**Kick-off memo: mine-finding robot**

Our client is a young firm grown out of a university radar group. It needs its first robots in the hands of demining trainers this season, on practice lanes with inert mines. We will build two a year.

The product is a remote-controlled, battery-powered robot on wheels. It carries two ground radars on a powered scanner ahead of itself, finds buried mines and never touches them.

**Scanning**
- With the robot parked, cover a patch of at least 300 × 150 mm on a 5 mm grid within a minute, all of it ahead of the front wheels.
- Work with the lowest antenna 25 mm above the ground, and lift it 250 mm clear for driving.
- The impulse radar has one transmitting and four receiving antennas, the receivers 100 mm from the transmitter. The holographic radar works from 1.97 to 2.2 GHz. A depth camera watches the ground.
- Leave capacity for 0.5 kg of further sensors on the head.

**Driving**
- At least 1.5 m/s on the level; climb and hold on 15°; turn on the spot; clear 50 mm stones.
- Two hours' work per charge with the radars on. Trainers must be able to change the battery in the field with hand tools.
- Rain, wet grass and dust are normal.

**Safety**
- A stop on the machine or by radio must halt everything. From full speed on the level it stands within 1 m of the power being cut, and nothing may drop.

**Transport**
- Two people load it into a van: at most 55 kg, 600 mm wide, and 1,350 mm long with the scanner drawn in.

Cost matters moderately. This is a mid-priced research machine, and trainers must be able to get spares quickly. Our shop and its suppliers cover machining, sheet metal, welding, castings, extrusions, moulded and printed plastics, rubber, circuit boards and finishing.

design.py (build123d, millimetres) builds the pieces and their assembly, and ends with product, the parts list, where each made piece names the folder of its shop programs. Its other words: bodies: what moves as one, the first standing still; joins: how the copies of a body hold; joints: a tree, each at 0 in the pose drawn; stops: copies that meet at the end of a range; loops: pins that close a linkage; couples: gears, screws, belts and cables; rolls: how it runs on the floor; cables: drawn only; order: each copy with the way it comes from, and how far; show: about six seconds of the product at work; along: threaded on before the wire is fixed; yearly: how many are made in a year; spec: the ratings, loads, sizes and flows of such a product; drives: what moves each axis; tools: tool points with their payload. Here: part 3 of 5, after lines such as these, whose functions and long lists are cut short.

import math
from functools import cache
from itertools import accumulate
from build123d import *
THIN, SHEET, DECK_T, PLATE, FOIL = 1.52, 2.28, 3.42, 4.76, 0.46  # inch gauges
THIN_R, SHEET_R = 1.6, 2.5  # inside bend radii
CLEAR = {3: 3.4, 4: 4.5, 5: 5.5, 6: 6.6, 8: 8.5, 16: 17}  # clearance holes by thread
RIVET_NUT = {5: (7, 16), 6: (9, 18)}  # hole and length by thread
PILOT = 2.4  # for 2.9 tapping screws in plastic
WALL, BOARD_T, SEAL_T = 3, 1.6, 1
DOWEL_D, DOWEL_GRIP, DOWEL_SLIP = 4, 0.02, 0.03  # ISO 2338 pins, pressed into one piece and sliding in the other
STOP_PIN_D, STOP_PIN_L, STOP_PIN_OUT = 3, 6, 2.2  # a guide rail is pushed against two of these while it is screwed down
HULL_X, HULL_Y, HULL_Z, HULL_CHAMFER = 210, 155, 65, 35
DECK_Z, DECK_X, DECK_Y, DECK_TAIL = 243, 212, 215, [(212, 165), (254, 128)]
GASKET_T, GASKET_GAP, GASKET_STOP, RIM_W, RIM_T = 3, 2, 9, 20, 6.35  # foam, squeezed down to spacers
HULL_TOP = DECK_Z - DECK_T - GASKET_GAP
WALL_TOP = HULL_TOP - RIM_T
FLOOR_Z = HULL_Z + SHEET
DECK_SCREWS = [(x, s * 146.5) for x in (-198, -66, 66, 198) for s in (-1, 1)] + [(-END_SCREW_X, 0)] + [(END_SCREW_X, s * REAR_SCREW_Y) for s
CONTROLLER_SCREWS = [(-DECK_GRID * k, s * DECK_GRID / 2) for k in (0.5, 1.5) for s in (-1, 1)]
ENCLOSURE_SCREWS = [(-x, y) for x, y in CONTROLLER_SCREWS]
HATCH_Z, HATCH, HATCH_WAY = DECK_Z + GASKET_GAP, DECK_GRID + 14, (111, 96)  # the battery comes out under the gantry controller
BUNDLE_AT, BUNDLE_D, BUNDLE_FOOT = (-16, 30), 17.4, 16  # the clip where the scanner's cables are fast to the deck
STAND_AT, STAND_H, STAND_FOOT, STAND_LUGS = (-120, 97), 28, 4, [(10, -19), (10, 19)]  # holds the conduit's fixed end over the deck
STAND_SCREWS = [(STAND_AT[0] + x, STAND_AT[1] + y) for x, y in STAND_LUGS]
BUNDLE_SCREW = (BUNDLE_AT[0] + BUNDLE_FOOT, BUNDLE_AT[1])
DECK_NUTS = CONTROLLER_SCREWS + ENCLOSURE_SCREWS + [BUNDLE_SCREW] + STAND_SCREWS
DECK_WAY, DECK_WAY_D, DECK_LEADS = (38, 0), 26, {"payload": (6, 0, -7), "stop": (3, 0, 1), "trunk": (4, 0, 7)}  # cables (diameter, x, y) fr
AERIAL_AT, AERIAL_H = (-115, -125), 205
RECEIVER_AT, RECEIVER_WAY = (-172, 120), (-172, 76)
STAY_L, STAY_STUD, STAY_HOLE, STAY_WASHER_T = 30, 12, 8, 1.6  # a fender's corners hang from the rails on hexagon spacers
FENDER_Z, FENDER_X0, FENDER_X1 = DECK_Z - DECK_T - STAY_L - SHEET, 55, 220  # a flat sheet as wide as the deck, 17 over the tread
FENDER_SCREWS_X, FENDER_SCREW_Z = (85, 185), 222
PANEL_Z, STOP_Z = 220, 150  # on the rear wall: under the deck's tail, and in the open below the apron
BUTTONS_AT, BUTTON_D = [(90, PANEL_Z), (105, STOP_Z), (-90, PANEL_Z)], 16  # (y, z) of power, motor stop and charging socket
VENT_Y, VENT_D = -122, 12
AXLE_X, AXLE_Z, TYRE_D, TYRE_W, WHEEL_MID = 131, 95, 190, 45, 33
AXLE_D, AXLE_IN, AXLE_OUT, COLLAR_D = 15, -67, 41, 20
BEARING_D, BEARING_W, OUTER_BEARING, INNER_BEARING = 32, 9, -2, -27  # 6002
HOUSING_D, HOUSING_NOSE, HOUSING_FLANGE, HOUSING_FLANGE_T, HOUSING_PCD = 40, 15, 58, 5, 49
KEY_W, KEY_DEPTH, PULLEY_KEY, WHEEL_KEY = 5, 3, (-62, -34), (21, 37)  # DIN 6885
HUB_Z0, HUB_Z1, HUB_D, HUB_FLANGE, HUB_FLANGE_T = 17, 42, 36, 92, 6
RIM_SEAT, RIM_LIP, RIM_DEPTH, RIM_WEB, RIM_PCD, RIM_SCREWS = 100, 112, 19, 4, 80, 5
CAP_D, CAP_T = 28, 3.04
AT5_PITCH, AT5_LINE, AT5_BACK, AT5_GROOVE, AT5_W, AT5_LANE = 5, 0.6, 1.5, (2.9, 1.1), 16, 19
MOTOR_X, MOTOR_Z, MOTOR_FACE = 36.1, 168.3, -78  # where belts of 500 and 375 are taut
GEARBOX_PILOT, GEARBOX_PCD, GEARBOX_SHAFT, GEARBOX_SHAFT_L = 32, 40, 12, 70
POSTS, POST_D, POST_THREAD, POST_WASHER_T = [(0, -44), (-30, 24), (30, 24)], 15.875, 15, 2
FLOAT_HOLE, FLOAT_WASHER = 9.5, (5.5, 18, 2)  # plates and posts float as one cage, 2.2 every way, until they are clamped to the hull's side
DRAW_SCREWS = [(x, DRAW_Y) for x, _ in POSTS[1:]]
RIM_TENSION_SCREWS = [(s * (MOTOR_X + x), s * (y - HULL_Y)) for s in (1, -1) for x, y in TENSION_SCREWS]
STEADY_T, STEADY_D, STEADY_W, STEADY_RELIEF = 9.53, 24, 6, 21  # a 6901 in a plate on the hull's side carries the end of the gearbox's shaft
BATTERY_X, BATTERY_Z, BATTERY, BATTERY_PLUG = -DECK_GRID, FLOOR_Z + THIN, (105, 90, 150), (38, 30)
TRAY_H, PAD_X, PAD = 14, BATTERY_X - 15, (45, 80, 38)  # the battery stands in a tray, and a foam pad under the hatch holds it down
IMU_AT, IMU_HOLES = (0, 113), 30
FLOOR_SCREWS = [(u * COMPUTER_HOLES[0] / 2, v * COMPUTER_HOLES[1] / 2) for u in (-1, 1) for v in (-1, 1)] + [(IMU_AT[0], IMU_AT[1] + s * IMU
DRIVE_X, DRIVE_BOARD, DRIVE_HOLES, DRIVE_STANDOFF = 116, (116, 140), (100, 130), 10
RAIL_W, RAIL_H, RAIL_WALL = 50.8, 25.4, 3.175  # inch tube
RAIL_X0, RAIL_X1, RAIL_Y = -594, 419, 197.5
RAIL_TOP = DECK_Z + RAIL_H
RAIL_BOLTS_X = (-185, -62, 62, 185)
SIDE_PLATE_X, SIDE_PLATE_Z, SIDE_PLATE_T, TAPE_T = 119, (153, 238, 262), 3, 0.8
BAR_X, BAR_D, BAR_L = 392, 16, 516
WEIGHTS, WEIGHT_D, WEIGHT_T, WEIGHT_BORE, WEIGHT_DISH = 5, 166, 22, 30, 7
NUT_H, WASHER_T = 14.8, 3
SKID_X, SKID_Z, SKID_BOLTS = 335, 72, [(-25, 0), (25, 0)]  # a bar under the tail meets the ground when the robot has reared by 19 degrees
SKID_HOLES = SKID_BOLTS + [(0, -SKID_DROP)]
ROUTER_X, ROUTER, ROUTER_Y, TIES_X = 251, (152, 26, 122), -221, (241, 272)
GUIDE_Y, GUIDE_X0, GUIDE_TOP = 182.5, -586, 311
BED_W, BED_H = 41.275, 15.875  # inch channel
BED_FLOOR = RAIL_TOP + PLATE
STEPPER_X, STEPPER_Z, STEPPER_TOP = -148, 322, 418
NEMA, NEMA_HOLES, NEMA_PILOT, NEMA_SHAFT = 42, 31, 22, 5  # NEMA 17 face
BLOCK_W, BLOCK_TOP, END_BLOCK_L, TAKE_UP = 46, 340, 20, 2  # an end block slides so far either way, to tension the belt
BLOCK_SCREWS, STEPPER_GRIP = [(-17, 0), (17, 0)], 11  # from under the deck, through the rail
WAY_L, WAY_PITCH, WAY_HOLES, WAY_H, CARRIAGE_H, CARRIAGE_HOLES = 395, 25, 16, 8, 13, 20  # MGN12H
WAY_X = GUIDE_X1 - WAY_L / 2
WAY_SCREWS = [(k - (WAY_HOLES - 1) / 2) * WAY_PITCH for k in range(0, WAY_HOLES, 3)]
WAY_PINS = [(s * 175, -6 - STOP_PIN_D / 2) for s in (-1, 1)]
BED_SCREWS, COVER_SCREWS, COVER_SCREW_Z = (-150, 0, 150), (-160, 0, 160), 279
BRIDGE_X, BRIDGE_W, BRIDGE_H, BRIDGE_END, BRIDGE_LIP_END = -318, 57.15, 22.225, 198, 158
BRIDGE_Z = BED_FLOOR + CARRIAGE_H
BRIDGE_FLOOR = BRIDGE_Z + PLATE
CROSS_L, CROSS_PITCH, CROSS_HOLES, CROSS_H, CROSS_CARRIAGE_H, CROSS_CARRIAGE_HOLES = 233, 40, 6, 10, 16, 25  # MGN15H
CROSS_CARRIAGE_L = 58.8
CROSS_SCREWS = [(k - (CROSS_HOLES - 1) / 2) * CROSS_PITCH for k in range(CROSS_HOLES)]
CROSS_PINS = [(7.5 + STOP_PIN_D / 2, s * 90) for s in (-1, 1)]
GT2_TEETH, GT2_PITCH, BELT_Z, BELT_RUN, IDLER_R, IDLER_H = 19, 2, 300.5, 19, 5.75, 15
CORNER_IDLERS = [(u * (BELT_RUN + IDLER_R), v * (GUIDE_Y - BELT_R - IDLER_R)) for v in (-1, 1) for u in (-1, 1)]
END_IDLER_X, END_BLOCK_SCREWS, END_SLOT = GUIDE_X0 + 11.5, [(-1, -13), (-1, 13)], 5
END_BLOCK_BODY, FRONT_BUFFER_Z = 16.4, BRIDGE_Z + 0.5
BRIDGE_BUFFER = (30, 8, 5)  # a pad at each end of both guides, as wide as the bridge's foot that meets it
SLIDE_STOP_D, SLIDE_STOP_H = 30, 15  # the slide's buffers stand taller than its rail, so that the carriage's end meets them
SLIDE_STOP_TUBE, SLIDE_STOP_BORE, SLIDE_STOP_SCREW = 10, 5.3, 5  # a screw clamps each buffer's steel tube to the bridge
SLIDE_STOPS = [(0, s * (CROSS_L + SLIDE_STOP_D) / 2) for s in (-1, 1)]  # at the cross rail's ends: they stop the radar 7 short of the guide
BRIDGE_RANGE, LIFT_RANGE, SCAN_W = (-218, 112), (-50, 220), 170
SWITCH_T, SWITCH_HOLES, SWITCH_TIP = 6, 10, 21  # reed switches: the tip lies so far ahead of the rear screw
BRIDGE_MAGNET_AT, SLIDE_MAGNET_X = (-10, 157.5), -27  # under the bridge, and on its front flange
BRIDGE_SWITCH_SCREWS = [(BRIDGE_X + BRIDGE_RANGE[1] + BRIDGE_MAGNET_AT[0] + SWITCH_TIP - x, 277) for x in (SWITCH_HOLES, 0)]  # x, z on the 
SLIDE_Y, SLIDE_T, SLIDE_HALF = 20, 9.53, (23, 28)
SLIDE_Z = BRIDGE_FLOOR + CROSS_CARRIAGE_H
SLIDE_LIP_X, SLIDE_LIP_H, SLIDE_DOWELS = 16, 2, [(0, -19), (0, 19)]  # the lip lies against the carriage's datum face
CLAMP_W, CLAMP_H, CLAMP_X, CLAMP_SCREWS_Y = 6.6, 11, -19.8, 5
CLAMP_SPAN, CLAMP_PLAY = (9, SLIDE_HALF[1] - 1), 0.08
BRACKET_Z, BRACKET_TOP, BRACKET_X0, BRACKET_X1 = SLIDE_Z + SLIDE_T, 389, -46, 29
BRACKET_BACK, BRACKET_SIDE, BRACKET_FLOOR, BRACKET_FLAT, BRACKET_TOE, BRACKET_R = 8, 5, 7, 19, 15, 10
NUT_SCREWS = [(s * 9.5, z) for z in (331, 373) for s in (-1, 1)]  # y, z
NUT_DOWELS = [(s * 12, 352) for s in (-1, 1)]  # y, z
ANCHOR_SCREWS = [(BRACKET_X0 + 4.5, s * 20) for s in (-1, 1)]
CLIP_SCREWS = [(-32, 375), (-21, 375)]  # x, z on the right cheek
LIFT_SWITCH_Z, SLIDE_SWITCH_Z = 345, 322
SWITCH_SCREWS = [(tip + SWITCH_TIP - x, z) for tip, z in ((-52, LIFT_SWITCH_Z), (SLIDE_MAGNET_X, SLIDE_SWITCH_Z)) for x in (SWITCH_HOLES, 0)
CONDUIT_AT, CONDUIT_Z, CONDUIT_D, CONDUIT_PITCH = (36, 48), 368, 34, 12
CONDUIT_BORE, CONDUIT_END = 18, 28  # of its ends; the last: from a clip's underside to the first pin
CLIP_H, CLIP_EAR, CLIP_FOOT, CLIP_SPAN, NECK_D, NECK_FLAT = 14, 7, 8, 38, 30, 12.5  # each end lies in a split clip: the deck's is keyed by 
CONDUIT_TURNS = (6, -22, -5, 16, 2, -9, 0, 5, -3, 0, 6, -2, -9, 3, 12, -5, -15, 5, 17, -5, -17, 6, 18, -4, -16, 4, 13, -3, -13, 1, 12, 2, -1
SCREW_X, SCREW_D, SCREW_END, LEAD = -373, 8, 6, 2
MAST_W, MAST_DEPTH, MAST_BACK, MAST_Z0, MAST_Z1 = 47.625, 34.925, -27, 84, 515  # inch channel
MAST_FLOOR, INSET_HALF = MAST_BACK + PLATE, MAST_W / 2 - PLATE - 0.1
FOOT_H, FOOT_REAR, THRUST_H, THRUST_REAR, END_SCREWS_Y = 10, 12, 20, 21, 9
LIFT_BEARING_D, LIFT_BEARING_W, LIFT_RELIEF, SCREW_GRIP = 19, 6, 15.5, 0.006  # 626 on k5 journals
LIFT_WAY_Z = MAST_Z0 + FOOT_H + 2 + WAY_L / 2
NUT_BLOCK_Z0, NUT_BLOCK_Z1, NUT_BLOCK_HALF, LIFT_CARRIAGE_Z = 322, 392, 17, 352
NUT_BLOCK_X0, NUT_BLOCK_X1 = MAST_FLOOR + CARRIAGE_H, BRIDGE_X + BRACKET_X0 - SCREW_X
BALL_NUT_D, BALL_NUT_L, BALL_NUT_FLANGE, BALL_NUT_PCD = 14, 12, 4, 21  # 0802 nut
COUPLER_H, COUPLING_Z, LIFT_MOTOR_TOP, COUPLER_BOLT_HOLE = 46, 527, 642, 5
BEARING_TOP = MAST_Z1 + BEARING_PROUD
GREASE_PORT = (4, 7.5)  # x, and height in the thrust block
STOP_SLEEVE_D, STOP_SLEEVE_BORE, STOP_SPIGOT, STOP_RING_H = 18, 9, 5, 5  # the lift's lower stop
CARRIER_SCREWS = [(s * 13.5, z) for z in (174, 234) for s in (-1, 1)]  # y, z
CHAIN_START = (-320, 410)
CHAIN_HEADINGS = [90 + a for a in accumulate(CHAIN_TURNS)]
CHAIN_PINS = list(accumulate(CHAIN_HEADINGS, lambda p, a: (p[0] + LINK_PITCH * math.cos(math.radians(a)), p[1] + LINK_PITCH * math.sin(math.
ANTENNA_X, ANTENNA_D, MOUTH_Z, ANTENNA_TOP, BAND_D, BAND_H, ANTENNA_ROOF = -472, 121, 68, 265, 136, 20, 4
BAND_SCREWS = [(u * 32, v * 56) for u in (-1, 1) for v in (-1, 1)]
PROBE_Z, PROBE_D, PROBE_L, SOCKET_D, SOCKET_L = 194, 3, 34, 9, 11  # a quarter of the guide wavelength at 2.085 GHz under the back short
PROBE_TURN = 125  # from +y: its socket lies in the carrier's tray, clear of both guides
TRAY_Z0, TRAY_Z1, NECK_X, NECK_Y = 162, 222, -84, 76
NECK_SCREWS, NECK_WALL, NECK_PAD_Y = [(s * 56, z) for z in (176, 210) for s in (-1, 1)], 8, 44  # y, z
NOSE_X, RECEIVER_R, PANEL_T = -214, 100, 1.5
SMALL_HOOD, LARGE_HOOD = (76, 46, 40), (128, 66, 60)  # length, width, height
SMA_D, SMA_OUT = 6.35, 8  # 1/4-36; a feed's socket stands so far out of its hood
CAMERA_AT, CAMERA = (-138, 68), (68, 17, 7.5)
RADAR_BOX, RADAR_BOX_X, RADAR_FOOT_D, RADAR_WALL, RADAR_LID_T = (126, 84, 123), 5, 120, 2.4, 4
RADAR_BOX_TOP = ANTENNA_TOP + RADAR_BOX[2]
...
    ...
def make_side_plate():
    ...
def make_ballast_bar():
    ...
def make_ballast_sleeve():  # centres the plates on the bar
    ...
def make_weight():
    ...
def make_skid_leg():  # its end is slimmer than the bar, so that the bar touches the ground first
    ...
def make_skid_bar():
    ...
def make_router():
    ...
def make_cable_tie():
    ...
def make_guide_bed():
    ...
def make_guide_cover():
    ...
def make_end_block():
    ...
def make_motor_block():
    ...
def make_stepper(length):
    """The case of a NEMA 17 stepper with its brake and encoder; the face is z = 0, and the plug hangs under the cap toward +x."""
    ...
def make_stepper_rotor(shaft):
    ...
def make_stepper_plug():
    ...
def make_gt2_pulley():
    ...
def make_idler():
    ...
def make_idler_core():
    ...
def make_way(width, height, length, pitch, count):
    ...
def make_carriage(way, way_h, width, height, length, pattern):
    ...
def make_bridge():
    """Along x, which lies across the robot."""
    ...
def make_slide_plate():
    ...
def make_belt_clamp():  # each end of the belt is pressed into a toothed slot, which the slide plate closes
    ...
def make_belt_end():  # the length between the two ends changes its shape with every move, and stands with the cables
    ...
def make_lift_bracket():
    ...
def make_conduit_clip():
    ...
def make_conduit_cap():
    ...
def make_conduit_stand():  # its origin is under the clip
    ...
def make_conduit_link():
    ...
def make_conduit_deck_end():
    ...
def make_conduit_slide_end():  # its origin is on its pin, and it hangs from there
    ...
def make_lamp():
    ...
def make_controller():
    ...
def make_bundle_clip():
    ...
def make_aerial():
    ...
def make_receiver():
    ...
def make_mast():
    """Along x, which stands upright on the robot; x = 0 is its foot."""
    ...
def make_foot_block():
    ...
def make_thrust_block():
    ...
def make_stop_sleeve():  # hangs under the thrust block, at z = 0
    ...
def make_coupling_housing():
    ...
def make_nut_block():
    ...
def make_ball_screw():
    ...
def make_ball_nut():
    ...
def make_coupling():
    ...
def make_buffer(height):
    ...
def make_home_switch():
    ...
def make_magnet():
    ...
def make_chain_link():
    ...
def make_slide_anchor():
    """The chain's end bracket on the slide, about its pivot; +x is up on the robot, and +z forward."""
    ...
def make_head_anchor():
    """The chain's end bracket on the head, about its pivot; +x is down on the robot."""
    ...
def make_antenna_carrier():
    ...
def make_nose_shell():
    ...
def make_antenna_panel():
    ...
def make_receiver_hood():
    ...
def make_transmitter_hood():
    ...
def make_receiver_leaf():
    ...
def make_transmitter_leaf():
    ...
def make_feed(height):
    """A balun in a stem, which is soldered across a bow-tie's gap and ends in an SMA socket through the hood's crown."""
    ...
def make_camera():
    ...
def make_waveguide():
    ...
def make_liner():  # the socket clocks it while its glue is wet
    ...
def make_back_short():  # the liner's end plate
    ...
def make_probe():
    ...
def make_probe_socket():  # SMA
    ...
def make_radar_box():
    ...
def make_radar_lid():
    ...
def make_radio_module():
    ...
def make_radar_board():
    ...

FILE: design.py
# ==== Rear electronics

def make_enclosure():
    length, width = ENCLOSURE
    height = SEAM_Z - DECK_Z
    with BuildPart() as p:
        pad(oblong(length, width, ENCLOSURE_R), 0, height)
        pad(oblong(length - 2 * WALL, width - 2 * WALL, ENCLOSURE_R - WALL), WALL, height, mode=CUT)
        boss(13, 0, height, LID_SCREWS)
        boss(8, 0, UNIT_Z, UNIT_FEET)
        holes(5, height - 9, height, LID_SCREWS)
        holes(PILOT, 1.5, UNIT_Z, UNIT_FEET)
        holes(CLEAR[5], 0, WALL, [(x - ENCLOSURE_X, y) for x, y in ENCLOSURE_SCREWS])
        holes(DECK_WAY_D, 0, WALL, [(DECK_WAY[0] - ENCLOSURE_X, DECK_WAY[1])])
        holes(GROMMET_D, -length / 2, WALL - length / 2, [(GROMMET_Y, GROMMET_Z - DECK_Z)], FRONT)
        holes(MUSHROOM_HOLE + 0.4, -width / 2, WALL - width / 2, [MUSHROOM_AT], SIDE)
        extrude(FRONT.offset(length / 2).location * oblong(*REAR_PANEL[:2], 3, (0, height / 2)), -REAR_PANEL[2], taper=45, mode=CUT)
        for x in ENCLOSURE_DRAINS:
            for s in (-1, 1):
                block(x - 3, x + 3, s * (width / 2 - WALL), s * width / 2, WALL, WALL + 2, CUT)
    return p.part


def make_enclosure_lid():
    length, width = ENCLOSURE
    height = ENCLOSURE_TOP - SEAM_Z
    with BuildPart() as p:
        pad(oblong(length + 5, width + 5, ENCLOSURE_R + 2.5), -SKIRT_H, height)
        chamfer(p.edges().group_by(Axis.Z)[-1], 4)
        pad(oblong(length + 1, width + 1, ENCLOSURE_R + 0.5), -SKIRT_H, 0, mode=CUT)
        pad(oblong(length - 2 * WALL, width - 2 * WALL, ENCLOSURE_R - WALL), 0, height - 4, mode=CUT)
        boss(13, 0, height - 4, LID_SCREWS)
        holes(5, 0, height, LID_SCREWS)  # wide, for the printer's scatter
        holes(8.5, 8, height, LID_SCREWS)
        holes(CLEAR[4], 0, height, square(*RISER_HOLES, at=(CASE_X - ENCLOSURE_X, 0)))
        holes(RISER_WAY_D, 0, height, [(CASE_X - ENCLOSURE_X + RISER_WAY[0], RISER_WAY[1])])
    return p.part


def make_grommet(hole, wall, bores):
    """Its flange lies under z = 0 and its barb over the wall; it closes on each cable, and bores gives their (diameter, x, y)."""
    barb = hole + min(hole / 4, 2.4)
    with BuildPart() as p:
        spin([(0, -2), (hole + 4, -2), (hole + 4, 0), (hole, 0), (hole, wall), (barb, wall), (barb, wall + 1), (hole - 1, wall + 3), (0, wall + 3)])
        for d, x, y in bores:
            holes(d, -2, wall + 3, [(x, y)])
    return p.part


def make_power_unit(width, height):
    with BuildPart() as p:
        pad(oblong(width, UNIT_HOLES + 10, 3), 0, 2)
        block(-width / 2, width / 2, 5 - UNIT_HOLES / 2, UNIT_HOLES / 2 - 5, 2, height)
        for x in range(-15, 16, 6):
            block(x - 1.5, x + 1.5, -UNIT_HOLES / 2, UNIT_HOLES / 2, height - 6, height, CUT)
        holes(CLEAR[3], 0, 2, pair((0, 0), UNIT_HOLES))
    return p.part


def make_riser():
    height = CASE_Z - ENCLOSURE_TOP
    with BuildPart() as p:
        pan(*RISER, height)
        holes(CLEAR[4], height - THIN, height, square(*RISER_HOLES))
        holes(RISER_WAY_D, height - THIN, height, [RISER_WAY])
    return p.part


def make_spacer():
    with BuildPart() as p:
        pad(hexagon(7), 0, SPACER_L)
        holes(4, 0, 10)
        holes(4, SPACER_L - 10, SPACER_L)
    return p.part


def make_case_floor():
    x, y = CASE[0] / 2 - 2 * THIN - THIN_R, CASE[1] / 2 - THIN - 0.5
    with BuildPart() as p:
        pad(oblong(2 * x, 2 * y), 0, THIN)
        for s in (-1, 1):
            flange(Plane.XY, (s * x, s * (y - 3)), (s * x, -s * (y - 3)), 90, 16)
        holes(CLEAR[4], 0, THIN, square(*RISER_HOLES) + [(SAMPLER_AT[0] + s * SAMPLER_HOLES / 2, SAMPLER_AT[1]) for s in (-1, 1)])
        holes(4.2, 0, THIN, square(*PULSE_HOLES, at=PULSE_AT))
        holes(RISER_WAY_D, 0, THIN, [RISER_WAY])
        holes(4.2, -CASE[0], CASE[0], [(s * CASE_SCREW_Y, CASE_SCREW_Z - CASE_Z) for s in (-1, 1)], FRONT)
    return p.part


def make_case_cover():
    height = CASE_TOP - CASE_Z
    with BuildPart() as p:
        pan(*CASE, height)
        pad(oblong(*CASE_WINDOW, 3, CASE_WINDOW_AT), height - THIN, height, mode=CUT)
        holes(6.5, height - THIN, height, CASE_SOCKETS)
        holes(4, -CASE[0], CASE[0], [(s * CASE_SCREW_Y, CASE_SCREW_Z - CASE_Z) for s in (-1, 1)], FRONT)
    return p.part


def make_window_grommet():  # its flange lies on the cover, at z = 0
    length, width = CASE_WINDOW
    with BuildPart() as p:
        for wider, z0, z1 in ((2, 0, 1.5), (0, -THIN, 0), (1, -THIN - 1.5, -THIN)):
            pad(oblong(length + 2 * wider, width + 2 * wider, 3 + wider), z0, z1)
        for d, x, y in WINDOW_LEADS.values():
            holes(d, -THIN - 1.5, 1.5, [(x - CASE_WINDOW_AT[0], y - CASE_WINDOW_AT[1])])
    return p.part


def make_bulkhead():  # SMA, 1/4-36
    with BuildPart() as p:
        pad(hexagon(9), -2, 0)
        boss(SMA_D, -8, 11)
    return p.part


def make_pulse_board():
    with BuildPart() as p:
        add(bare_board(PULSE_BOARD, PULSE_HOLES))
        holes(1.5, 0, BOARD_T, PULSE_JACKS.values())
        holes(1.7, 0, BOARD_T, [pin for at in PULSE_JACKS.values() for pin in square(JACK_PINS, at=at)])
    return p.part


def make_jack():  # SMA, 1/4-36, with its mouth toward +y
    with BuildPart() as p:
        pad(oblong(7, 7), 0, JACK_H + 3.5)
        boss(1.3, -3.8, 0, ORIGIN + square(JACK_PINS))
        boss(SMA_D, -JACK_OUT, 0, [(0, JACK_H)], SIDE)
    return p.part


def make_coaxial_plug():  # SMA, 1/4-36; z = 0 meets the jack's mouth
    with BuildPart() as p:
        pad(hexagon(8), -PLUG_GRIP, 4)
        spin([(0, 4), (6.4, 4), (6.4, 7), (4.4, 7), (4.4, PLUG_L - PLUG_GRIP), (0, PLUG_L - PLUG_GRIP)])
        holes(SMA_D, -PLUG_GRIP, 0)
    return p.part


def make_sampler():
    with BuildPart() as p:
        pad(oblong(*SAMPLER[:2], 3), 0, SAMPLER[2])
        boss(SMA_D, SAMPLER[1] / 2, SAMPLER[1] / 2 + SMA_OUT, [(x, SAMPLER_PORT_Z) for x in SAMPLER_PORTS], SIDE)
        holes(4, 0, 8, [(s * SAMPLER_HOLES / 2, 0) for s in (-1, 1)])
    return p.part


# ==== Places

X, Y, Z = Vector(1, 0, 0), Vector(0, 1, 0), Vector(0, 0, 1)
OVER, FLIPPED = Rot(180, 0, 0), Rot(0, 180, 0)


def facing(at, way, across=None):
    """A place whose z points along way."""
    return Location(Plane(at, x_dir=across or (Y if abs(way.X) > 0.5 else X), z_dir=way))


def on(frames, points=ORIGIN, z=0, turn=Location()):
    """Places at points (x, y) and height z in each of the frames."""
    return [f * Pos(x, y, z) * turn for f in (frames if isinstance(frames, list) else [frames]) for x, y in points]


def each(places, piece):
    return [Location(place) * piece for place in places]


GROUND = Location()
SIDES = [GROUND, Rot(0, 0, 180)]  # the right drive is the left one turned round
HULL_FACES = [side * facing((0, -HULL_Y, 0), -Y) for side in SIDES]
AXLES = on(HULL_FACES, [(-AXLE_X, AXLE_Z), (AXLE_X, AXLE_Z)])
WHEELS = ["left front wheel", "left rear wheel", "right rear wheel", "right front wheel"]
AXLE_PULLEYS = [f * (Pos(0, 0, AXLE_IN + 2 * AT5_LANE) * OVER if k % 2 == 0 else Pos(0, 0, AXLE_IN)) for k, f in enumerate(AXLES)]
MOTORS = on(HULL_FACES, [(MOTOR_X, MOTOR_Z)], MOTOR_FACE)
STEADIES = on(MOTORS, z=-MOTOR_FACE - PLATE, turn=FLIPPED)
TENSION_BARS = on(SIDES, [(MOTOR_X, -HULL_Y)], WALL_TOP - RIM_T)
MOTOR_PULLEYS = on(MOTORS, z=AXLE_IN - MOTOR_FACE)
*BUTTONS, VENT = [facing((HULL_X, y, z), X) for y, z in (*BUTTONS_AT, (VENT_Y, PANEL_Z))]
DECK = Pos(0, 0, DECK_Z)
DECK_UNDER = Pos(0, 0, DECK_Z - DECK_T)
SKIDS = [facing((SKID_X, s * (RAIL_Y + RAIL_W / 2), DECK_Z + RAIL_H / 2), s * Y, -s * X) for s in (-1, 1)]
RAIL_NUTS = on(DECK, [(x, s * RAIL_Y) for s in (-1, 1) for x in RAIL_BOLTS_X], 0, OVER) + on(SKIDS, SKID_BOLTS)
RAIL_BOLTS, STAYS = (on(DECK_UNDER, square(2 * x, 2 * RAIL_Y), 0, OVER) for x in RAIL_BOLTS_X[2:])
FENDER_SCREWS = on(HULL_FACES, [(s * x, FENDER_SCREW_Z) for s in (-1, 1) for x in FENDER_SCREWS_X], SHEET)
UNDER_SCREWS = on(GROUND, FLOOR_SCREWS, HULL_Z, OVER) + on(DECK_UNDER, [RECEIVER_AT], 0, OVER)
BAR = [facing((BAR_X, 0, DECK_Z + RAIL_H / 2), s * Y) for s in (-1, 1)]
BEDS = on(GROUND, pair((WAY_X, 0), 2 * GUIDE_Y), RAIL_TOP)
COVERS = [Pos(WAY_X - END_BLOCK_L / 2, 0, GUIDE_TOP) * side * Pos(0, -GUIDE_Y, 0) for side in SIDES]
END_BLOCKS = on(GROUND, pair((END_IDLER_X, 0), 2 * GUIDE_Y))
STEPPERS = on(GROUND, pair((STEPPER_X, 0), 2 * GUIDE_Y))
BRIDGE = Pos(BRIDGE_X, 0, 0)
ACROSS = Rot(0, 0, 90)
IDLERS = on(END_BLOCKS, z=BRIDGE_FLOOR) + on(BRIDGE, CORNER_IDLERS, BRIDGE_FLOOR)
SLIDE = Pos(BRIDGE_X, SLIDE_Y, 0)
LIFT = Pos(SCREW_X, SLIDE_Y, 0)
UPRIGHT = facing((0, 0, 0), X, Z)
LIFT_WAY = LIFT * Pos(MAST_FLOOR, 0, LIFT_WAY_Z) * UPRIGHT
LIFT_MOTOR = LIFT * Pos(0, 0, MAST_Z1 + COUPLER_H) * Rot(0, 0, -90)
LIFT_MOTOR_L = LIFT_MOTOR_TOP - MAST_Z1 - COUPLER_H
LIFT_BEARINGS = [LIFT * Pos(0, 0, z - LIFT_BEARING_W) for z in (MAST_Z0 + FOOT_H, BEARING_TOP - LIFT_BEARING_W, BEARING_TOP)]
LINKS = [Location((x, SLIDE_Y, z), (0, -heading, 0)) for (x, z), heading in zip(CHAIN_PINS, CHAIN_HEADINGS)]
CLIP = SLIDE * Pos(*CONDUIT_AT, CONDUIT_Z)
STAND = DECK * Pos(*STAND_AT, STAND_H)
CONDUIT_LINKS = list(accumulate(CONDUIT_TURNS, lambda f, turn: f * Pos(0, 0, CONDUIT_PITCH) * ACROSS * Rot(turn, 0, 0), initial=STAND * Pos(0, 0, CONDUIT_END - CONDUIT_PITCH)))[1:]
BRIDGE_SWITCH = [facing((x, GUIDE_Y - BED_W / 2, z), -Y) for x, z in BRIDGE_SWITCH_SCREWS]
BRIDGE_MAGNETS = [BRIDGE * Pos(SLIDE_MAGNET_X, SLIDE_HALF[1] + SWITCH_T / 2, BRIDGE_Z + BRIDGE_H), BRIDGE * Pos(*BRIDGE_MAGNET_AT, BRIDGE_Z) * OVER]  # the slide's middle, the bridge's rear end
HEAD = Pos(ANTENNA_X, SLIDE_Y, 0)
NOSE = HEAD * Pos(NOSE_X, 0, TRAY_Z0 + WALL + PANEL_T)
RECEIVERS = [NOSE * Rot(0, 0, a) * Pos(0, RECEIVER_R, 0) for a in range(0, 360, 90)]
BOW_TIES = [Pos(f.position) for f in RECEIVERS]
CROWNS = [NOSE * Pos(0, 0, LARGE_HOOD[2]), *on(BOW_TIES, z=SMALL_HOOD[2])]
LINER = HEAD * Rot(0, 0, PROBE_TURN)
PROBE = LINER * facing((0, ANTENNA_D / 2 - SOCKET_L, PROBE_Z), Y)
RADAR = HEAD * Pos(0, 0, ANTENNA_TOP)
RADAR_SOCKET = RADAR * facing((RADAR_SOCKET_X[1], 0, RADAR_SOCKET_Z), -X)
BOX = Pos(ENCLOSURE_X, 0, DECK_Z)
MUSHROOM = BOX * facing((MUSHROOM_AT[0], ENCLOSURE[1] / 2, MUSHROOM_AT[1]), Y)
RADIO_STOP = BOX * Pos(*RADIO_STOP_AT, UNIT_Z)
DATA_HUB = BOX * Pos(*DATA_HUB_AT, UNIT_Z)
WHITE = Pos(CASE_X, 0, CASE_Z)
CASE_SCREWS = [WHITE * facing((s * CASE[0] / 2, v * CASE_SCREW_Y, CASE_SCREW_Z - CASE_Z), s * X) for s in (-1, 1) for v in (-1, 1)]
JACKS = on(WHITE * Pos(*PULSE_AT), PULSE_JACKS.values(), PULSE_STANDOFF + BOARD_T)
JACK_PLUGS = dict(zip(PULSE_JACKS, (f * facing((0, JACK_OUT, JACK_H), Y) for f in JACKS)))
SAMPLER_PLUGS = [WHITE * Pos(*SAMPLER_AT, THIN) * facing((x, -SAMPLER[1] / 2 - SMA_OUT, SAMPLER_PORT_Z), -Y) for x in SAMPLER_PORTS]
# Corners of the coaxial lines' two arches: from the head's chain bracket into the nose, and from the case down to the deck
NOSE_ARCH = [Vector(x, SLIDE_Y, z) for x, z in ((-480, 422), (-570, 440), (-640, 426), (ANTENNA_X + NOSE_X, 360), (ANTENNA_X + NOSE_X, 265))]
CASE_ARCH = [Vector(x, -20, z) for x, z in ((150, 482), (138, 505), (85, 524), (25, 488), (-20, 420), (BUNDLE_AT[0], 330))]
KEY_X, RADIAL = AXLE_D / 2 - KEY_DEPTH, Rot(0, 90, 0)


def belt_places(axle_x, lane):
    slope = math.degrees(math.atan2(AXLE_Z - MOTOR_Z, axle_x - MOTOR_X))
    return on(MOTOR_PULLEYS, z=(lane + 0.5) * AT5_LANE, turn=Rot(0, 0, slope))


def tied(corners, *runs):
    """Places round a bundle, each (k, share) so far along the run from its k-th corner."""
    return [facing(corners[k] + (corners[k + 1] - corners[k]) * share, (corners[k + 1] - corners[k]).normalized(), Y) * Rot(0, 0, -90) for k, share in runs]


def level(frame, x, points, way):
    """Places along x at points (y, z)."""
    return [frame * facing((x, y, z), way) for y, z in points]


def cheek(points, out):
    """Places on the lift bracket's right cheek, at points (x, z)."""
    return [SLIDE * facing((x, SLIDE_HALF[1] + out, z), Y) for x, z in points]


if __name__ == "__main__":
    assembly = Compound(children=[
        Pos(0, 0, HULL_Z) * make_hull_tub(),  # Hull tub-1
        *each(on(HULL_FACES, [(0, HULL_Z)], -PLATE), make_hull_side()),  # Hull side
        Pos(0, 0, WALL_TOP) * make_hull_rim(),  # Hull rim-1
        Pos(0, 0, HULL_TOP + (GASKET_GAP - GASKET_T) / 2) * make_gasket(),  # Deck gasket-1

        *each(on(GROUND, DECK_SCREWS, HULL_TOP) + on(DECK, CONTROLLER_SCREWS), make_ring(5.3, GASKET_STOP, GASKET_GAP)),  # Gasket spacer
        DECK_UNDER * make_deck(),  # Deck-1
        *each(on(DECK, DECK_NUTS) + on(BEDS, [(x, 0) for x in BED_SCREWS]), make_blind_nut(5, *RIVET_NUT[5])),  # Rivet nut
        *each(on(DECK, DECK_SCREWS), make_button_screw(5, 12)),  # Deck screw with thread sealant
        *each(on(SIDES, z=FENDER_Z), make_fender()),  # Fender
        *each(FENDER_SCREWS, make_ring(4.3, 9, 0.8)),  # Fender washer
        *each(on(FENDER_SCREWS, z=0.8), make_button_screw(4, 8)),  # Fender screw with thread sealant
        BUTTONS[0] * make_button(),  # Power button-1
        BUTTONS[1] * make_button(),  # Motor stop button-1
        BUTTONS[2] * make_button(),  # Charging socket-1
        VENT * make_vent(),  # Vent plug-1
        VENT * Pos(0, 0, -SHEET) * OVER * make_nut(VENT_D, 17, 4),  # Vent nut-1
        *each(on(BUTTONS, z=-SHEET, turn=OVER), make_nut(BUTTON_D, 19, 3)),  # Button nut
        Pos(BATTERY_X, 0, FLOOR_Z + TRAY_H) * OVER * make_battery_tray(),  # Battery tray-1
        Pos(BATTERY_X, 0, BATTERY_Z) * make_battery(),  # Battery-1
        Pos(PAD_X, 0, HATCH_Z - PAD[2]) * make_strip(*PAD),  # Battery pad-1
        Pos(BATTERY_X, 0, DECK_Z + (GASKET_GAP - GASKET_T) / 2) * make_hatch_gasket(),  # Hatch gasket-1
        Pos(BATTERY_X, 0, HATCH_Z) * make_hatch(),  # Battery hatch-1
        Pos(0, 0, FLOOR_Z) * make_computer(),  # Computer-1
        Pos(*IMU_AT, FLOOR_Z) * make_inertial_sensor(),  # Inertial sensor-1
        *each(UNDER_SCREWS, make_ring(4, 9, SEAL_T)),  # Sealing washer
        *each(on(UNDER_SCREWS[:-1], z=SEAL_T), make_button_screw(4, 10)),  # Floor screw
        *each(on(GROUND, square(*DRIVE_HOLES, at=(DRIVE_X, 0)), HULL_Z + DRIVE_STANDOFF), make_blind_nut(3, 4.2, DRIVE_STANDOFF)),  # Drive standoff
        Pos(DRIVE_X, 0, HULL_Z + DRIVE_STANDOFF) * make_drive_board(),  # Drive board-1
        *each(on(GROUND, square(*DRIVE_HOLES, at=(DRIVE_X, 0)), HULL_Z + DRIVE_STANDOFF + BOARD_T) + on(WHITE, square(*PULSE_HOLES, at=PULSE_AT), PULSE_STANDOFF + BOARD_T), make_button_screw(3, 6)),  # Board screw

        *each(AXLES, make_bearing_housing()),  # Bearing housing
        *each(on(AXLES, circle(HOUSING_PCD, 4, 45), HOUSING_FLANGE_T), make_cap_screw(4, 10)),  # Housing screw with thread sealant
        *each([f * Pos(0, 0, z) for f in AXLES for z in (OUTER_BEARING, INNER_BEARING)], make_ring(20.6, BEARING_D, BEARING_W)),  # Axle bearing outer ring
        *each([f * Pos(0, 0, z) for f in AXLES for z in (OUTER_BEARING, INNER_BEARING)], make_ring(AXLE_D, 20.4, BEARING_W)),  # Axle bearing inner ring
        *each(on(AXLES, z=INNER_BEARING + BEARING_W), make_ring(AXLE_D + 0.2, 19, OUTER_BEARING - INNER_BEARING - BEARING_W)),  # Bearing spacer
        *each(on(AXLES, z=HOUSING_NOSE - 7), make_shaft_seal()),  # Axle seal
        *each(AXLES, make_axle()),  # Axle
        *each(on(AXLES, z=INNER_BEARING - 1), make_circlip()),  # Circlip
        *each(on(AXLES, [(KEY_X, 0)], sum(PULLEY_KEY) / 2), make_key(KEY_W, PULLEY_KEY[1] - PULLEY_KEY[0])),  # Pulley key
        *each(on(AXLES, [(KEY_X, 0)], sum(WHEEL_KEY) / 2), make_key(KEY_W, WHEEL_KEY[1] - WHEEL_KEY[0])),  # Wheel key
        *each(AXLE_PULLEYS, make_axle_pulley()),  # Axle pulley
        *each(on(AXLE_PULLEYS, [(KEY_X + KEY_W + 5, 0)], 1.5 * AT5_LANE, RADIAL) + on(MOTOR_PULLEYS, [(GEARBOX_SHAFT / 2 + 6.5, 0)], AT5_LANE / 2, RADIAL), make_set_screw(4, 5)),  # Pulley set screw with thread lock
        *each(AXLES, make_wheel_hub()),  # Wheel hub
        *each([f * Pos(0, 0, WHEEL_MID) * turn for f in AXLES for turn in (OVER, GROUND)], make_rim_half()),  # Rim half
        *each(on(AXLES, z=WHEEL_MID), make_tyre()),  # Tyre
        *each(on(AXLES, circle(RIM_PCD, RIM_SCREWS), WHEEL_MID + RIM_WEB), make_button_screw(5, 14)),  # Rim screw with thread lock
        *each(on(AXLES, z=HUB_Z1), make_wheel_cap()),  # Wheel cap
        *each(on(AXLES, z=HUB_Z1 + CAP_T), make_button_screw(6, 16)),  # Wheel bolt with thread lock
        *each(MOTORS, make_gearmotor()),  # Wheel gearmotor
        *each(MOTORS, make_gearmotor_shaft()),  # Gearmotor shaft
        *each(on(MOTORS, [(GEARBOX_SHAFT / 2 - 2.5, 0)], 29), make_key(4, 28)),  # Motor key
        *each(MOTOR_PULLEYS, make_motor_pulley()),  # Motor pulley
        *each(MOTORS, make_motor_plate()),  # Motor plate
        *each(on(MOTORS, circle(GEARBOX_PCD, 4, 45), PLATE), make_cap_screw(5, 12)),  # Gearbox screw
        *each(on(MOTORS, POSTS, PLATE), make_motor_post()),  # Motor post
        *each(on(MOTORS, POSTS, 0, OVER), make_ring(5.3, 15, POST_WASHER_T)),  # Post washer
        *each(on(MOTORS, POSTS, -MOTOR_FACE), make_ring(*FLOAT_WASHER)),  # Cover washer
        *each(on(MOTORS, POSTS, FLOAT_WASHER[2] - MOTOR_FACE), make_ring(5, 10, SEAL_T)),  # Post sealing washer
        *each(on(MOTORS, POSTS, -POST_WASHER_T, OVER), make_button_screw(5, 14)),  # Post screw
        *each(on(MOTORS, POSTS, FLOAT_WASHER[2] + SEAL_T - MOTOR_FACE), make_button_screw(5, 20)),  # Outer post screw
        *each(TENSION_BARS, make_tension_bar()),  # Tension bar
        *each(on(GROUND, RIM_TENSION_SCREWS, HULL_TOP), make_sunk_screw(5, 16)),  # Tension bar screw
        *each(on(TENSION_BARS, DRAW_SCREWS, RIM_T), make_ring(5.3, 15, POST_WASHER_T)),  # Draw washer
        *each(on(TENSION_BARS, DRAW_SCREWS, RIM_T + POST_WASHER_T), make_cap_screw(5, 45)),  # Draw screw
        *each(STEADIES, make_bearing_plate()),  # Bearing plate
        *each(on(STEADIES, z=STEADY_T - STEADY_W), make_ring(16, STEADY_D, STEADY_W)),  # Shaft bearing outer ring
        *each(on(STEADIES, z=STEADY_T - STEADY_W), make_ring(GEARBOX_SHAFT, 15.8, STEADY_W)),  # Shaft bearing inner ring
        *each(belt_places(-AXLE_X, 1), make_wheel_belt(-AXLE_X)),  # Long wheel belt
        *each(belt_places(AXLE_X, 0), make_wheel_belt(AXLE_X)),  # Short wheel belt

        Pos(0, -RAIL_Y, DECK_Z) * make_left_rail(),  # Left rail-1
        Pos(0, RAIL_Y, DECK_Z) * make_right_rail(),  # Right rail-1
        *each(RAIL_NUTS, make_blind_nut(6, *RIVET_NUT[6])),  # Rail rivet nut
        *each(RAIL_BOLTS, make_rail_bolt()),  # Rail bolt
        *each(STAYS, make_fender_stay()),  # Fender stay
        *each(on(STAYS, z=STAY_L + SHEET), make_ring(6.4, 12, STAY_WASHER_T)),  # Stay washer
        *each(on(STAYS, z=STAY_L + SHEET + STAY_WASHER_T), make_button_screw(6, 12)),  # Stay screw
        *each(level(DECK, RAIL_X1, [(s * RAIL_Y, RAIL_H / 2) for s in (-1, 1)], X), make_rail_plug()),  # Rail plug
        *each(on(HULL_FACES, [(0, DECK_Z + 9.5)], RAIL_Y + RAIL_W / 2 - HULL_Y), make_strip(2 * SIDE_PLATE_X - 8, 19, TAPE_T)),  # Foam tape
        *each(on(HULL_FACES, [(0, SIDE_PLATE_Z[0])], RAIL_Y + RAIL_W / 2 + TAPE_T - HULL_Y), make_side_plate()),  # Side plate
        BAR[0] * Pos(0, 0, BAR_L / 2) * make_ballast_bar(),  # Ballast bar-1
        BAR[0] * Pos(0, 0, 0.5 - WEIGHTS * WEIGHT_T / 2) * make_ballast_sleeve(),  # Ballast sleeve-1
        *each([BAR[0] * Pos(0, 0, (k - (WEIGHTS - 1) / 2) * WEIGHT_T) for k in range(WEIGHTS)], make_weight()),  # Ballast plate
        *each(on(BAR, z=WEIGHTS * WEIGHT_T / 2), make_ring(CLEAR[BAR_D], 40, WASHER_T)),  # Ballast washer
        *each(on(BAR, z=RAIL_Y + RAIL_W / 2), make_ring(CLEAR[BAR_D], 30, WASHER_T)),  # Bar washer
        *each([f for z in (WEIGHTS * WEIGHT_T / 2 + WASHER_T, RAIL_Y - RAIL_W / 2 - NUT_H, RAIL_Y + RAIL_W / 2 + WASHER_T) for f in on(BAR, z=z)], make_nut(BAR_D, 24, NUT_H)),  # Bar nut
        *each(SKIDS, make_skid_leg()),  # Skid leg
        facing((SKID_X, 0, SKID_Z), Y) * make_skid_bar(),  # Skid bar-1
        *each(on(SKIDS, SKID_HOLES, DECK_T), make_button_screw(6, 16)),  # Skid screw
        Pos(ROUTER_X, ROUTER_Y, RAIL_TOP) * make_router(),  # Router-1
        *each(on(DECK, [(x, -RAIL_Y) for x in TIES_X]), make_cable_tie()),  # Cable tie
        Pos(BATTERY_X, 0, HATCH_Z + SHEET) * make_controller(),  # Gantry controller-1
        *each(on(GROUND, CONTROLLER_SCREWS, HATCH_Z + SHEET + 3), make_button_screw(5, 16)),  # Hatch screw
        Pos(*BUNDLE_AT, DECK_Z) * make_bundle_clip(),  # Bundle clip-1
        Pos(*BUNDLE_SCREW, DECK_Z + 1.5) * make_button_screw(5, 12),  # Bundle screw-1
        *each(on(DECK, ENCLOSURE_SCREWS, WALL), make_button_screw(5, 12)),  # Enclosure screw with nylon patch
        Pos(*AERIAL_AT, DECK_Z) * make_aerial(),  # Aerial-1
        DECK_UNDER * Pos(*AERIAL_AT, 0) * OVER * make_nut(8, 13, 4),  # Aerial nut-1
        Pos(*RECEIVER_AT, DECK_Z) * make_receiver(),  # Satellite receiver-1
        UNDER_SCREWS[-1] * Pos(0, 0, SEAL_T) * make_button_screw(4, 10),  # Receiver screw-1
        Pos(*RECEIVER_WAY, DECK_Z - DECK_T) * make_grommet(CLEAR[6], DECK_T, [(3, 0, 0)]),  # Receiver grommet-1

        *each(BEDS, make_guide_bed()),  # Guide bed
        *each(on(BEDS, [(x, 0) for x in BED_SCREWS], PLATE), make_sunk_screw(5, 16)),  # Bed screw
        *each(on(BEDS, z=PLATE) + [LIFT_WAY], make_way(12, WAY_H, WAY_L, WAY_PITCH, WAY_HOLES)),  # Guide rail
        *each(on(on(BEDS, z=PLATE) + [LIFT_WAY], [(x, 0) for x in WAY_SCREWS], WAY_H - 4.5), make_cap_screw(3, 8)),  # Guide screw
        *each(on([BEDS[0] * Pos(0, 0, PLATE), LIFT_WAY], WAY_PINS, STOP_PIN_OUT - STOP_PIN_L) + on(BRIDGE, CROSS_PINS, BRIDGE_FLOOR + STOP_PIN_OUT - STOP_PIN_L), make_dowel(STOP_PIN_D, STOP_PIN_L)),  # Rail stop pin
        *each(on(BRIDGE, pair((0, 0), 2 * GUIDE_Y), BED_FLOOR) + [LIFT_WAY * Pos(LIFT_CARRIAGE_Z - LIFT_WAY_Z, 0, 0)], make_carriage(12, WAY_H, 27, CARRIAGE_H, 45.4, CARRIAGE_HOLES)),  # Guide carriage
        *each(COVERS, make_guide_cover()),  # Guide cover
        *each([f * facing((x, -BED_W / 2 - THIN, COVER_SCREW_Z - GUIDE_TOP), -Y) for f in COVERS for x in COVER_SCREWS], make_button_screw(3, 6)),  # Cover screw
        *each(on(END_BLOCKS, z=BED_FLOOR), make_end_block()),  # End block
        *each(on(END_BLOCKS, END_BLOCK_SCREWS, BRIDGE_FLOOR), make_cap_screw(4, 22)),  # End block screw
        STEPPERS[0] * Pos(0, 0, BED_FLOOR) * make_motor_block(),  # Left motor block-1
        STEPPERS[1] * Pos(0, 0, BED_FLOOR) * make_motor_block(),  # Right motor block-1
        *each(on(STEPPERS, BLOCK_SCREWS, DECK_Z - DECK_T, OVER), make_cap_screw(4, 40)),  # Motor block screw
        *each([f * facing((-BLOCK_W / 2, 0, BRIDGE_Z + PLATE / 2), -X) for f in STEPPERS] + level(GROUND, GUIDE_X0 + END_BLOCK_BODY, [(s * GUIDE_Y, FRONT_BUFFER_Z) for s in (-1, 1)], X), make_strip(*BRIDGE_BUFFER)),  # Bridge buffer
        *each(on(STEPPERS, square(NEMA_HOLES), STEPPER_Z - STEPPER_GRIP, OVER), make_cap_screw(3, 16)),  # Stepper screw
        *each(on(STEPPERS, z=STEPPER_Z), make_stepper(STEPPER_TOP - STEPPER_Z)),  # Gantry stepper
        *each(on(STEPPERS, z=STEPPER_Z), make_stepper_rotor(24)),  # Gantry rotor
        *each(on(STEPPERS, [(NEMA / 2, 0)], STEPPER_TOP - 12), make_stepper_plug()),  # Gantry motor plug
        *each(on(STEPPERS, z=BELT_Z), make_gt2_pulley()),  # Gantry pulley
        *each(on(STEPPERS, [(7, 0)], BELT_Z + 7.5, RADIAL), make_set_screw(3, 5)),  # Gantry set screw with thread lock
        STEPPERS[1] * Pos(-2, 0, STEPPER_TOP) * make_lamp(),  # Signal lamp-1
        *each(IDLERS, make_idler()),  # Idler
        *each(IDLERS, make_idler_core()),  # Idler core
        *each(on(IDLERS, z=IDLER_H), make_button_screw(3, 20)),  # Idler screw with thread lock
        BRIDGE * Pos(0, 0, BRIDGE_Z) * ACROSS * make_bridge(),  # Bridge-1
        *each(on(on(BRIDGE, pair((0, 0), 2 * GUIDE_Y)), square(CARRIAGE_HOLES), BRIDGE_FLOOR), make_button_screw(3, 8)),  # Bridge screw
        BRIDGE * Pos(0, 0, BRIDGE_FLOOR) * ACROSS * make_way(15, CROSS_H, CROSS_L, CROSS_PITCH, CROSS_HOLES),  # Cross rail-1
        *each(on(BRIDGE, [(0, y) for y in CROSS_SCREWS], BRIDGE_FLOOR + CROSS_H - 4.5), make_cap_screw(3, 10)),  # Cross rail screw
        *each(on(BRIDGE, SLIDE_STOPS, BRIDGE_FLOOR), make_ring(SLIDE_STOP_BORE, SLIDE_STOP_D, SLIDE_STOP_H)),  # Slide buffer
        *each(on(BRIDGE, SLIDE_STOPS, BRIDGE_FLOOR + SLIDE_STOP_H), make_cap_screw(SLIDE_STOP_SCREW, 20)),  # Slide buffer screw
        SLIDE * Pos(0, 0, BRIDGE_FLOOR) * ACROSS * make_carriage(15, CROSS_H, 32, CROSS_CARRIAGE_H, CROSS_CARRIAGE_L, CROSS_CARRIAGE_HOLES),  # Cross carriage-1
        SLIDE * Pos(0, 0, SLIDE_Z) * make_slide_plate(),  # Slide plate-1
        SLIDE * Pos(CLAMP_X, 0, SLIDE_Z) * make_belt_clamp(),  # Belt clamp-1
        *each(on(SLIDE, [(CLAMP_X, y) for y in (-sum(CLAMP_SPAN), 0)], BELT_Z), make_belt_end()),  # Gantry belt end
        *each(on(SLIDE, SLIDE_DOWELS, SLIDE_Z), make_dowel(DOWEL_D, 16)),  # Slide dowel
        *each(on(SLIDE, pair((CLAMP_X, 0), 2 * CLAMP_SCREWS_Y), SLIDE_Z - CLAMP_H, OVER), make_cap_screw(3, 16)),  # Clamp screw
        SLIDE * Pos(0, 0, BRACKET_Z) * make_lift_bracket(),  # Lift bracket-1
        *each(on(SLIDE, square(CROSS_CARRIAGE_HOLES), BRACKET_Z + BRACKET_FLOOR), make_cap_screw(3, 20)),  # Bracket screw
        CLIP * make_conduit_clip(),  # Conduit clip-1
        STAND * make_conduit_stand(),  # Conduit stand-1
        *each(on(DECK, STAND_SCREWS, STAND_FOOT), make_button_screw(5, 12)),  # Stand screw
        *each([CLIP, STAND], make_conduit_cap()),  # Conduit cap
        *each([at for f in (CLIP, STAND) for at in level(f, CLIP_EAR, [(s * CLIP_SPAN / 2, CLIP_H / 2) for s in (-1, 1)], X)], make_tapping_screw(13)),  # Conduit screw
        STAND * make_conduit_deck_end(),  # Conduit deck end-1
        *each(CONDUIT_LINKS[:-1], make_conduit_link()),  # Conduit link
        CONDUIT_LINKS[-1] * make_conduit_slide_end(),  # Conduit slide end-1
        *each(cheek(SWITCH_SCREWS[1::2], 0) + BRIDGE_SWITCH[1:], make_home_switch()),  # Home switch
        *each(cheek(SWITCH_SCREWS, SWITCH_T) + on(BRIDGE_SWITCH, z=SWITCH_T), make_cap_screw(3, 10)),  # Switch screw
        *each(cheek(CLIP_SCREWS, CLIP_FOOT), make_cap_screw(3, 12)),  # Clip screw
        *each(on(SLIDE, ANCHOR_SCREWS, BRACKET_TOP + 4), make_cap_screw(3, 10)),  # Fitting screw

        LIFT * Pos(MAST_BACK, 0, MAST_Z0) * UPRIGHT * make_mast(),  # Mast-1
        LIFT * Pos(0, 0, MAST_Z0) * make_foot_block(),  # Foot block-1
        LIFT * Pos(0, 0, MAST_Z1 - THRUST_H) * make_thrust_block(),  # Thrust block-1
        *each(level(LIFT, MAST_BACK, [(s * END_SCREWS_Y, z) for z in (MAST_Z0 + FOOT_H / 2, MAST_Z1 - THRUST_H / 2) for s in (-1, 1)], -X), make_button_screw(4, 12)),  # Mast screw
        *each(LIFT_BEARINGS, make_ring(10.4, LIFT_BEARING_D, LIFT_BEARING_W)),  # Screw bearing outer ring
        *each(LIFT_BEARINGS, make_ring(SCREW_END, 10.2, LIFT_BEARING_W)),  # Screw bearing inner ring
        LIFT * Pos(0, 0, MAST_Z0) * make_ball_screw(),  # Ball screw-1
        LIFT * Pos(0, 0, BEARING_TOP) * make_lock_nut(),  # Lock nut-1
        LIFT * facing((GREASE_PORT[0], -MAST_W / 2, MAST_Z1 - THRUST_H + GREASE_PORT[1]), -Y) * make_set_screw(4, 5),  # Grease plug-1
        LIFT * Pos(0, 0, MAST_Z1 - THRUST_H) * make_stop_sleeve(),  # Stop sleeve-1
        LIFT * Pos(0, 0, NUT_BLOCK_Z1 + BALL_NUT_FLANGE) * make_ring(STOP_SLEEVE_BORE, BALL_NUT_D, STOP_RING_H),  # Stop ring-1
        LIFT * Pos(0, 0, NUT_BLOCK_Z1) * make_ball_nut(),  # Ball nut-1
        *each(on(LIFT, pair((0, 0), BALL_NUT_PCD), NUT_BLOCK_Z1 + BALL_NUT_FLANGE), make_cap_screw(3, 10)),  # Ball nut screw
        LIFT * Pos(0, 0, NUT_BLOCK_Z0) * make_nut_block(),  # Nut block-1
        *each(level(LIFT, NUT_BLOCK_X1 - 5.5, square(CARRIAGE_HOLES, at=(0, LIFT_CARRIAGE_Z)), X), make_cap_screw(3, 16)),  # Nut block screw
        *each(level(LIFT, NUT_BLOCK_X0, NUT_DOWELS, X), make_dowel(DOWEL_D, 24)),  # Lift dowel
        *each(level(SLIDE, BRACKET_X0 + BRACKET_BACK, NUT_SCREWS, X), make_cap_screw(4, 16)),  # Lift screw
        LIFT * Pos(0, 0, COUPLING_Z) * make_coupling(),  # Coupling-1
        LIFT * Pos(0, 0, MAST_Z1) * make_coupling_housing(),  # Coupling housing-1
        LIFT_MOTOR * make_stepper(LIFT_MOTOR_L),  # Lift stepper-1
        LIFT_MOTOR * make_stepper_rotor(20),  # Lift rotor-1
        LIFT_MOTOR * Pos(NEMA / 2, 0, LIFT_MOTOR_L - 12) * make_stepper_plug(),  # Lift motor plug-1
        *each(on(LIFT, square(NEMA_HOLES), MAST_Z1 - THRUST_H, OVER), make_cap_screw(3, 70)),  # Lift motor screw
        *each(on(LIFT, pair((0, 0), 28.4), MAST_Z0 + FOOT_H, OVER), make_buffer(8)),  # Buffer
        *each([LIFT * facing((2, MAST_W / 2, LIFT_SWITCH_Z - end), Y) for end in LIFT_RANGE] + BRIDGE_MAGNETS, make_magnet()),  # Home magnet
        facing((CHAIN_START[0], SLIDE_Y, CHAIN_START[1]), -X, Z) * make_slide_anchor(),  # Slide chain bracket-1
        *each(LINKS, make_chain_link()),  # Chain link
        Location((CHAIN_PINS[-1][0], SLIDE_Y, CHAIN_PINS[-1][1]), (0, 90, 0)) * make_head_anchor(),  # Head chain bracket-1

        HEAD * Pos(0, 0, TRAY_Z0) * make_antenna_carrier(),  # Antenna carrier-1
        *each(level(LIFT, MAST_BACK, CARRIER_SCREWS, X) + level(HEAD, NECK_X, NECK_SCREWS, -X) + on(BOX, LID_SCREWS, SEAM_Z - DECK_Z), make_insert()),  # Insert
        *each(level(LIFT, MAST_FLOOR, CARRIER_SCREWS, X), make_button_screw(4, 12)),  # Carrier screw
        HEAD * Pos(0, 0, TRAY_Z0) * make_nose_shell(),  # Nose shell-1
        *each(level(HEAD, NECK_X - NECK_WALL, NECK_SCREWS, -X), make_button_screw(4, 16)),  # Neck screw
        HEAD * Pos(0, 0, TRAY_Z0 + WALL) * make_antenna_panel(),  # Antenna panel-1

        NOSE * make_transmitter_hood(),  # Transmitter hood-1
        *each(RECEIVERS, make_receiver_hood()),  # Receiver hood
        *each([NOSE * side for side in SIDES], make_transmitter_leaf()),  # Transmitter leaf
        *each([f * side for f in BOW_TIES for side in SIDES], make_receiver_leaf()),  # Receiver leaf
        NOSE * make_feed(LARGE_HOOD[2]),  # Transmitter feed-1
        *each(BOW_TIES, make_feed(SMALL_HOOD[2])),  # Receiver feed
        HEAD * Pos(*CAMERA_AT, TRAY_Z0 + WALL) * make_camera(),  # Depth camera-1
        HEAD * Pos(0, 0, MOUTH_Z) * make_waveguide(),  # Waveguide-1
        LINER * Pos(0, 0, MOUTH_Z) * make_liner(),  # Waveguide liner-1
        HEAD * Pos(0, 0, ANTENNA_TOP - ANTENNA_ROOF - FOIL) * make_back_short(),  # Back short-1
        PROBE * make_probe(),  # Feed probe-1
        PROBE * make_probe_socket(),  # Probe socket-1
        RADAR * make_radar_box(),  # Radar box-1
        *each(on(RADAR, BAND_SCREWS, WALL), make_tapping_screw(32)),  # Band screw
        *each(on(RADAR, [(MODULES_X[0], 0)], MODULE_Z), make_radio_module()),  # Oscillator
        *each(on(RADAR, [(MODULES_X[1], 0)], MODULE_Z), make_radio_module()),  # Circulator
        *each(on(RADAR, [(MODULES_X[2], 0)], MODULE_Z), make_radio_module()),  # Demodulator
        RADAR * Pos(RADAR_BOX_X, 0, RADAR_BOARD_Z) * make_radar_board(),  # Radar board-1
        HEAD * Pos(0, 0, RADAR_BOX_TOP) * make_radar_lid(),  # Radar lid-1
        HEAD * Pos(*RADAR_WAY, RADAR_BOX_TOP + RADAR_LID_T) * FLIPPED * make_grommet(RADAR_WAY_D, RADAR_LID_T, RADAR_LEADS.values()),  # Radar grommet-1
        *each(on(RADAR, [at for x in MODULES_X for at in pair((x, 0), MODULE_HOLES)], MODULE_Z + 2) + on(RADAR, square(*RADAR_HOLES, at=(RADAR_BOX_X, 0)), RADAR_BOARD_Z + BOARD_T) + on(BOX, UNIT_FEET, UNIT_Z + 2), make_tapping_screw(9.5)),  # Module screw
        *each(on(HEAD, RADAR_LID_SCREWS, RADAR_BOX_TOP + RADAR_LID_T) + on(HEAD, HEAD_ANCHOR_SCREWS, RADAR_BOX_TOP + RADAR_LID_T + 3), make_tapping_screw(13)),  # Radar lid screw

        BOX * make_enclosure(),  # Enclosure-1
        BOX * facing((-ENCLOSURE[0] / 2, GROMMET_Y, GROMMET_Z - DECK_Z), X) * make_grommet(GROMMET_D, WALL, GROMMET_LEADS.values()),  # Grommet-1
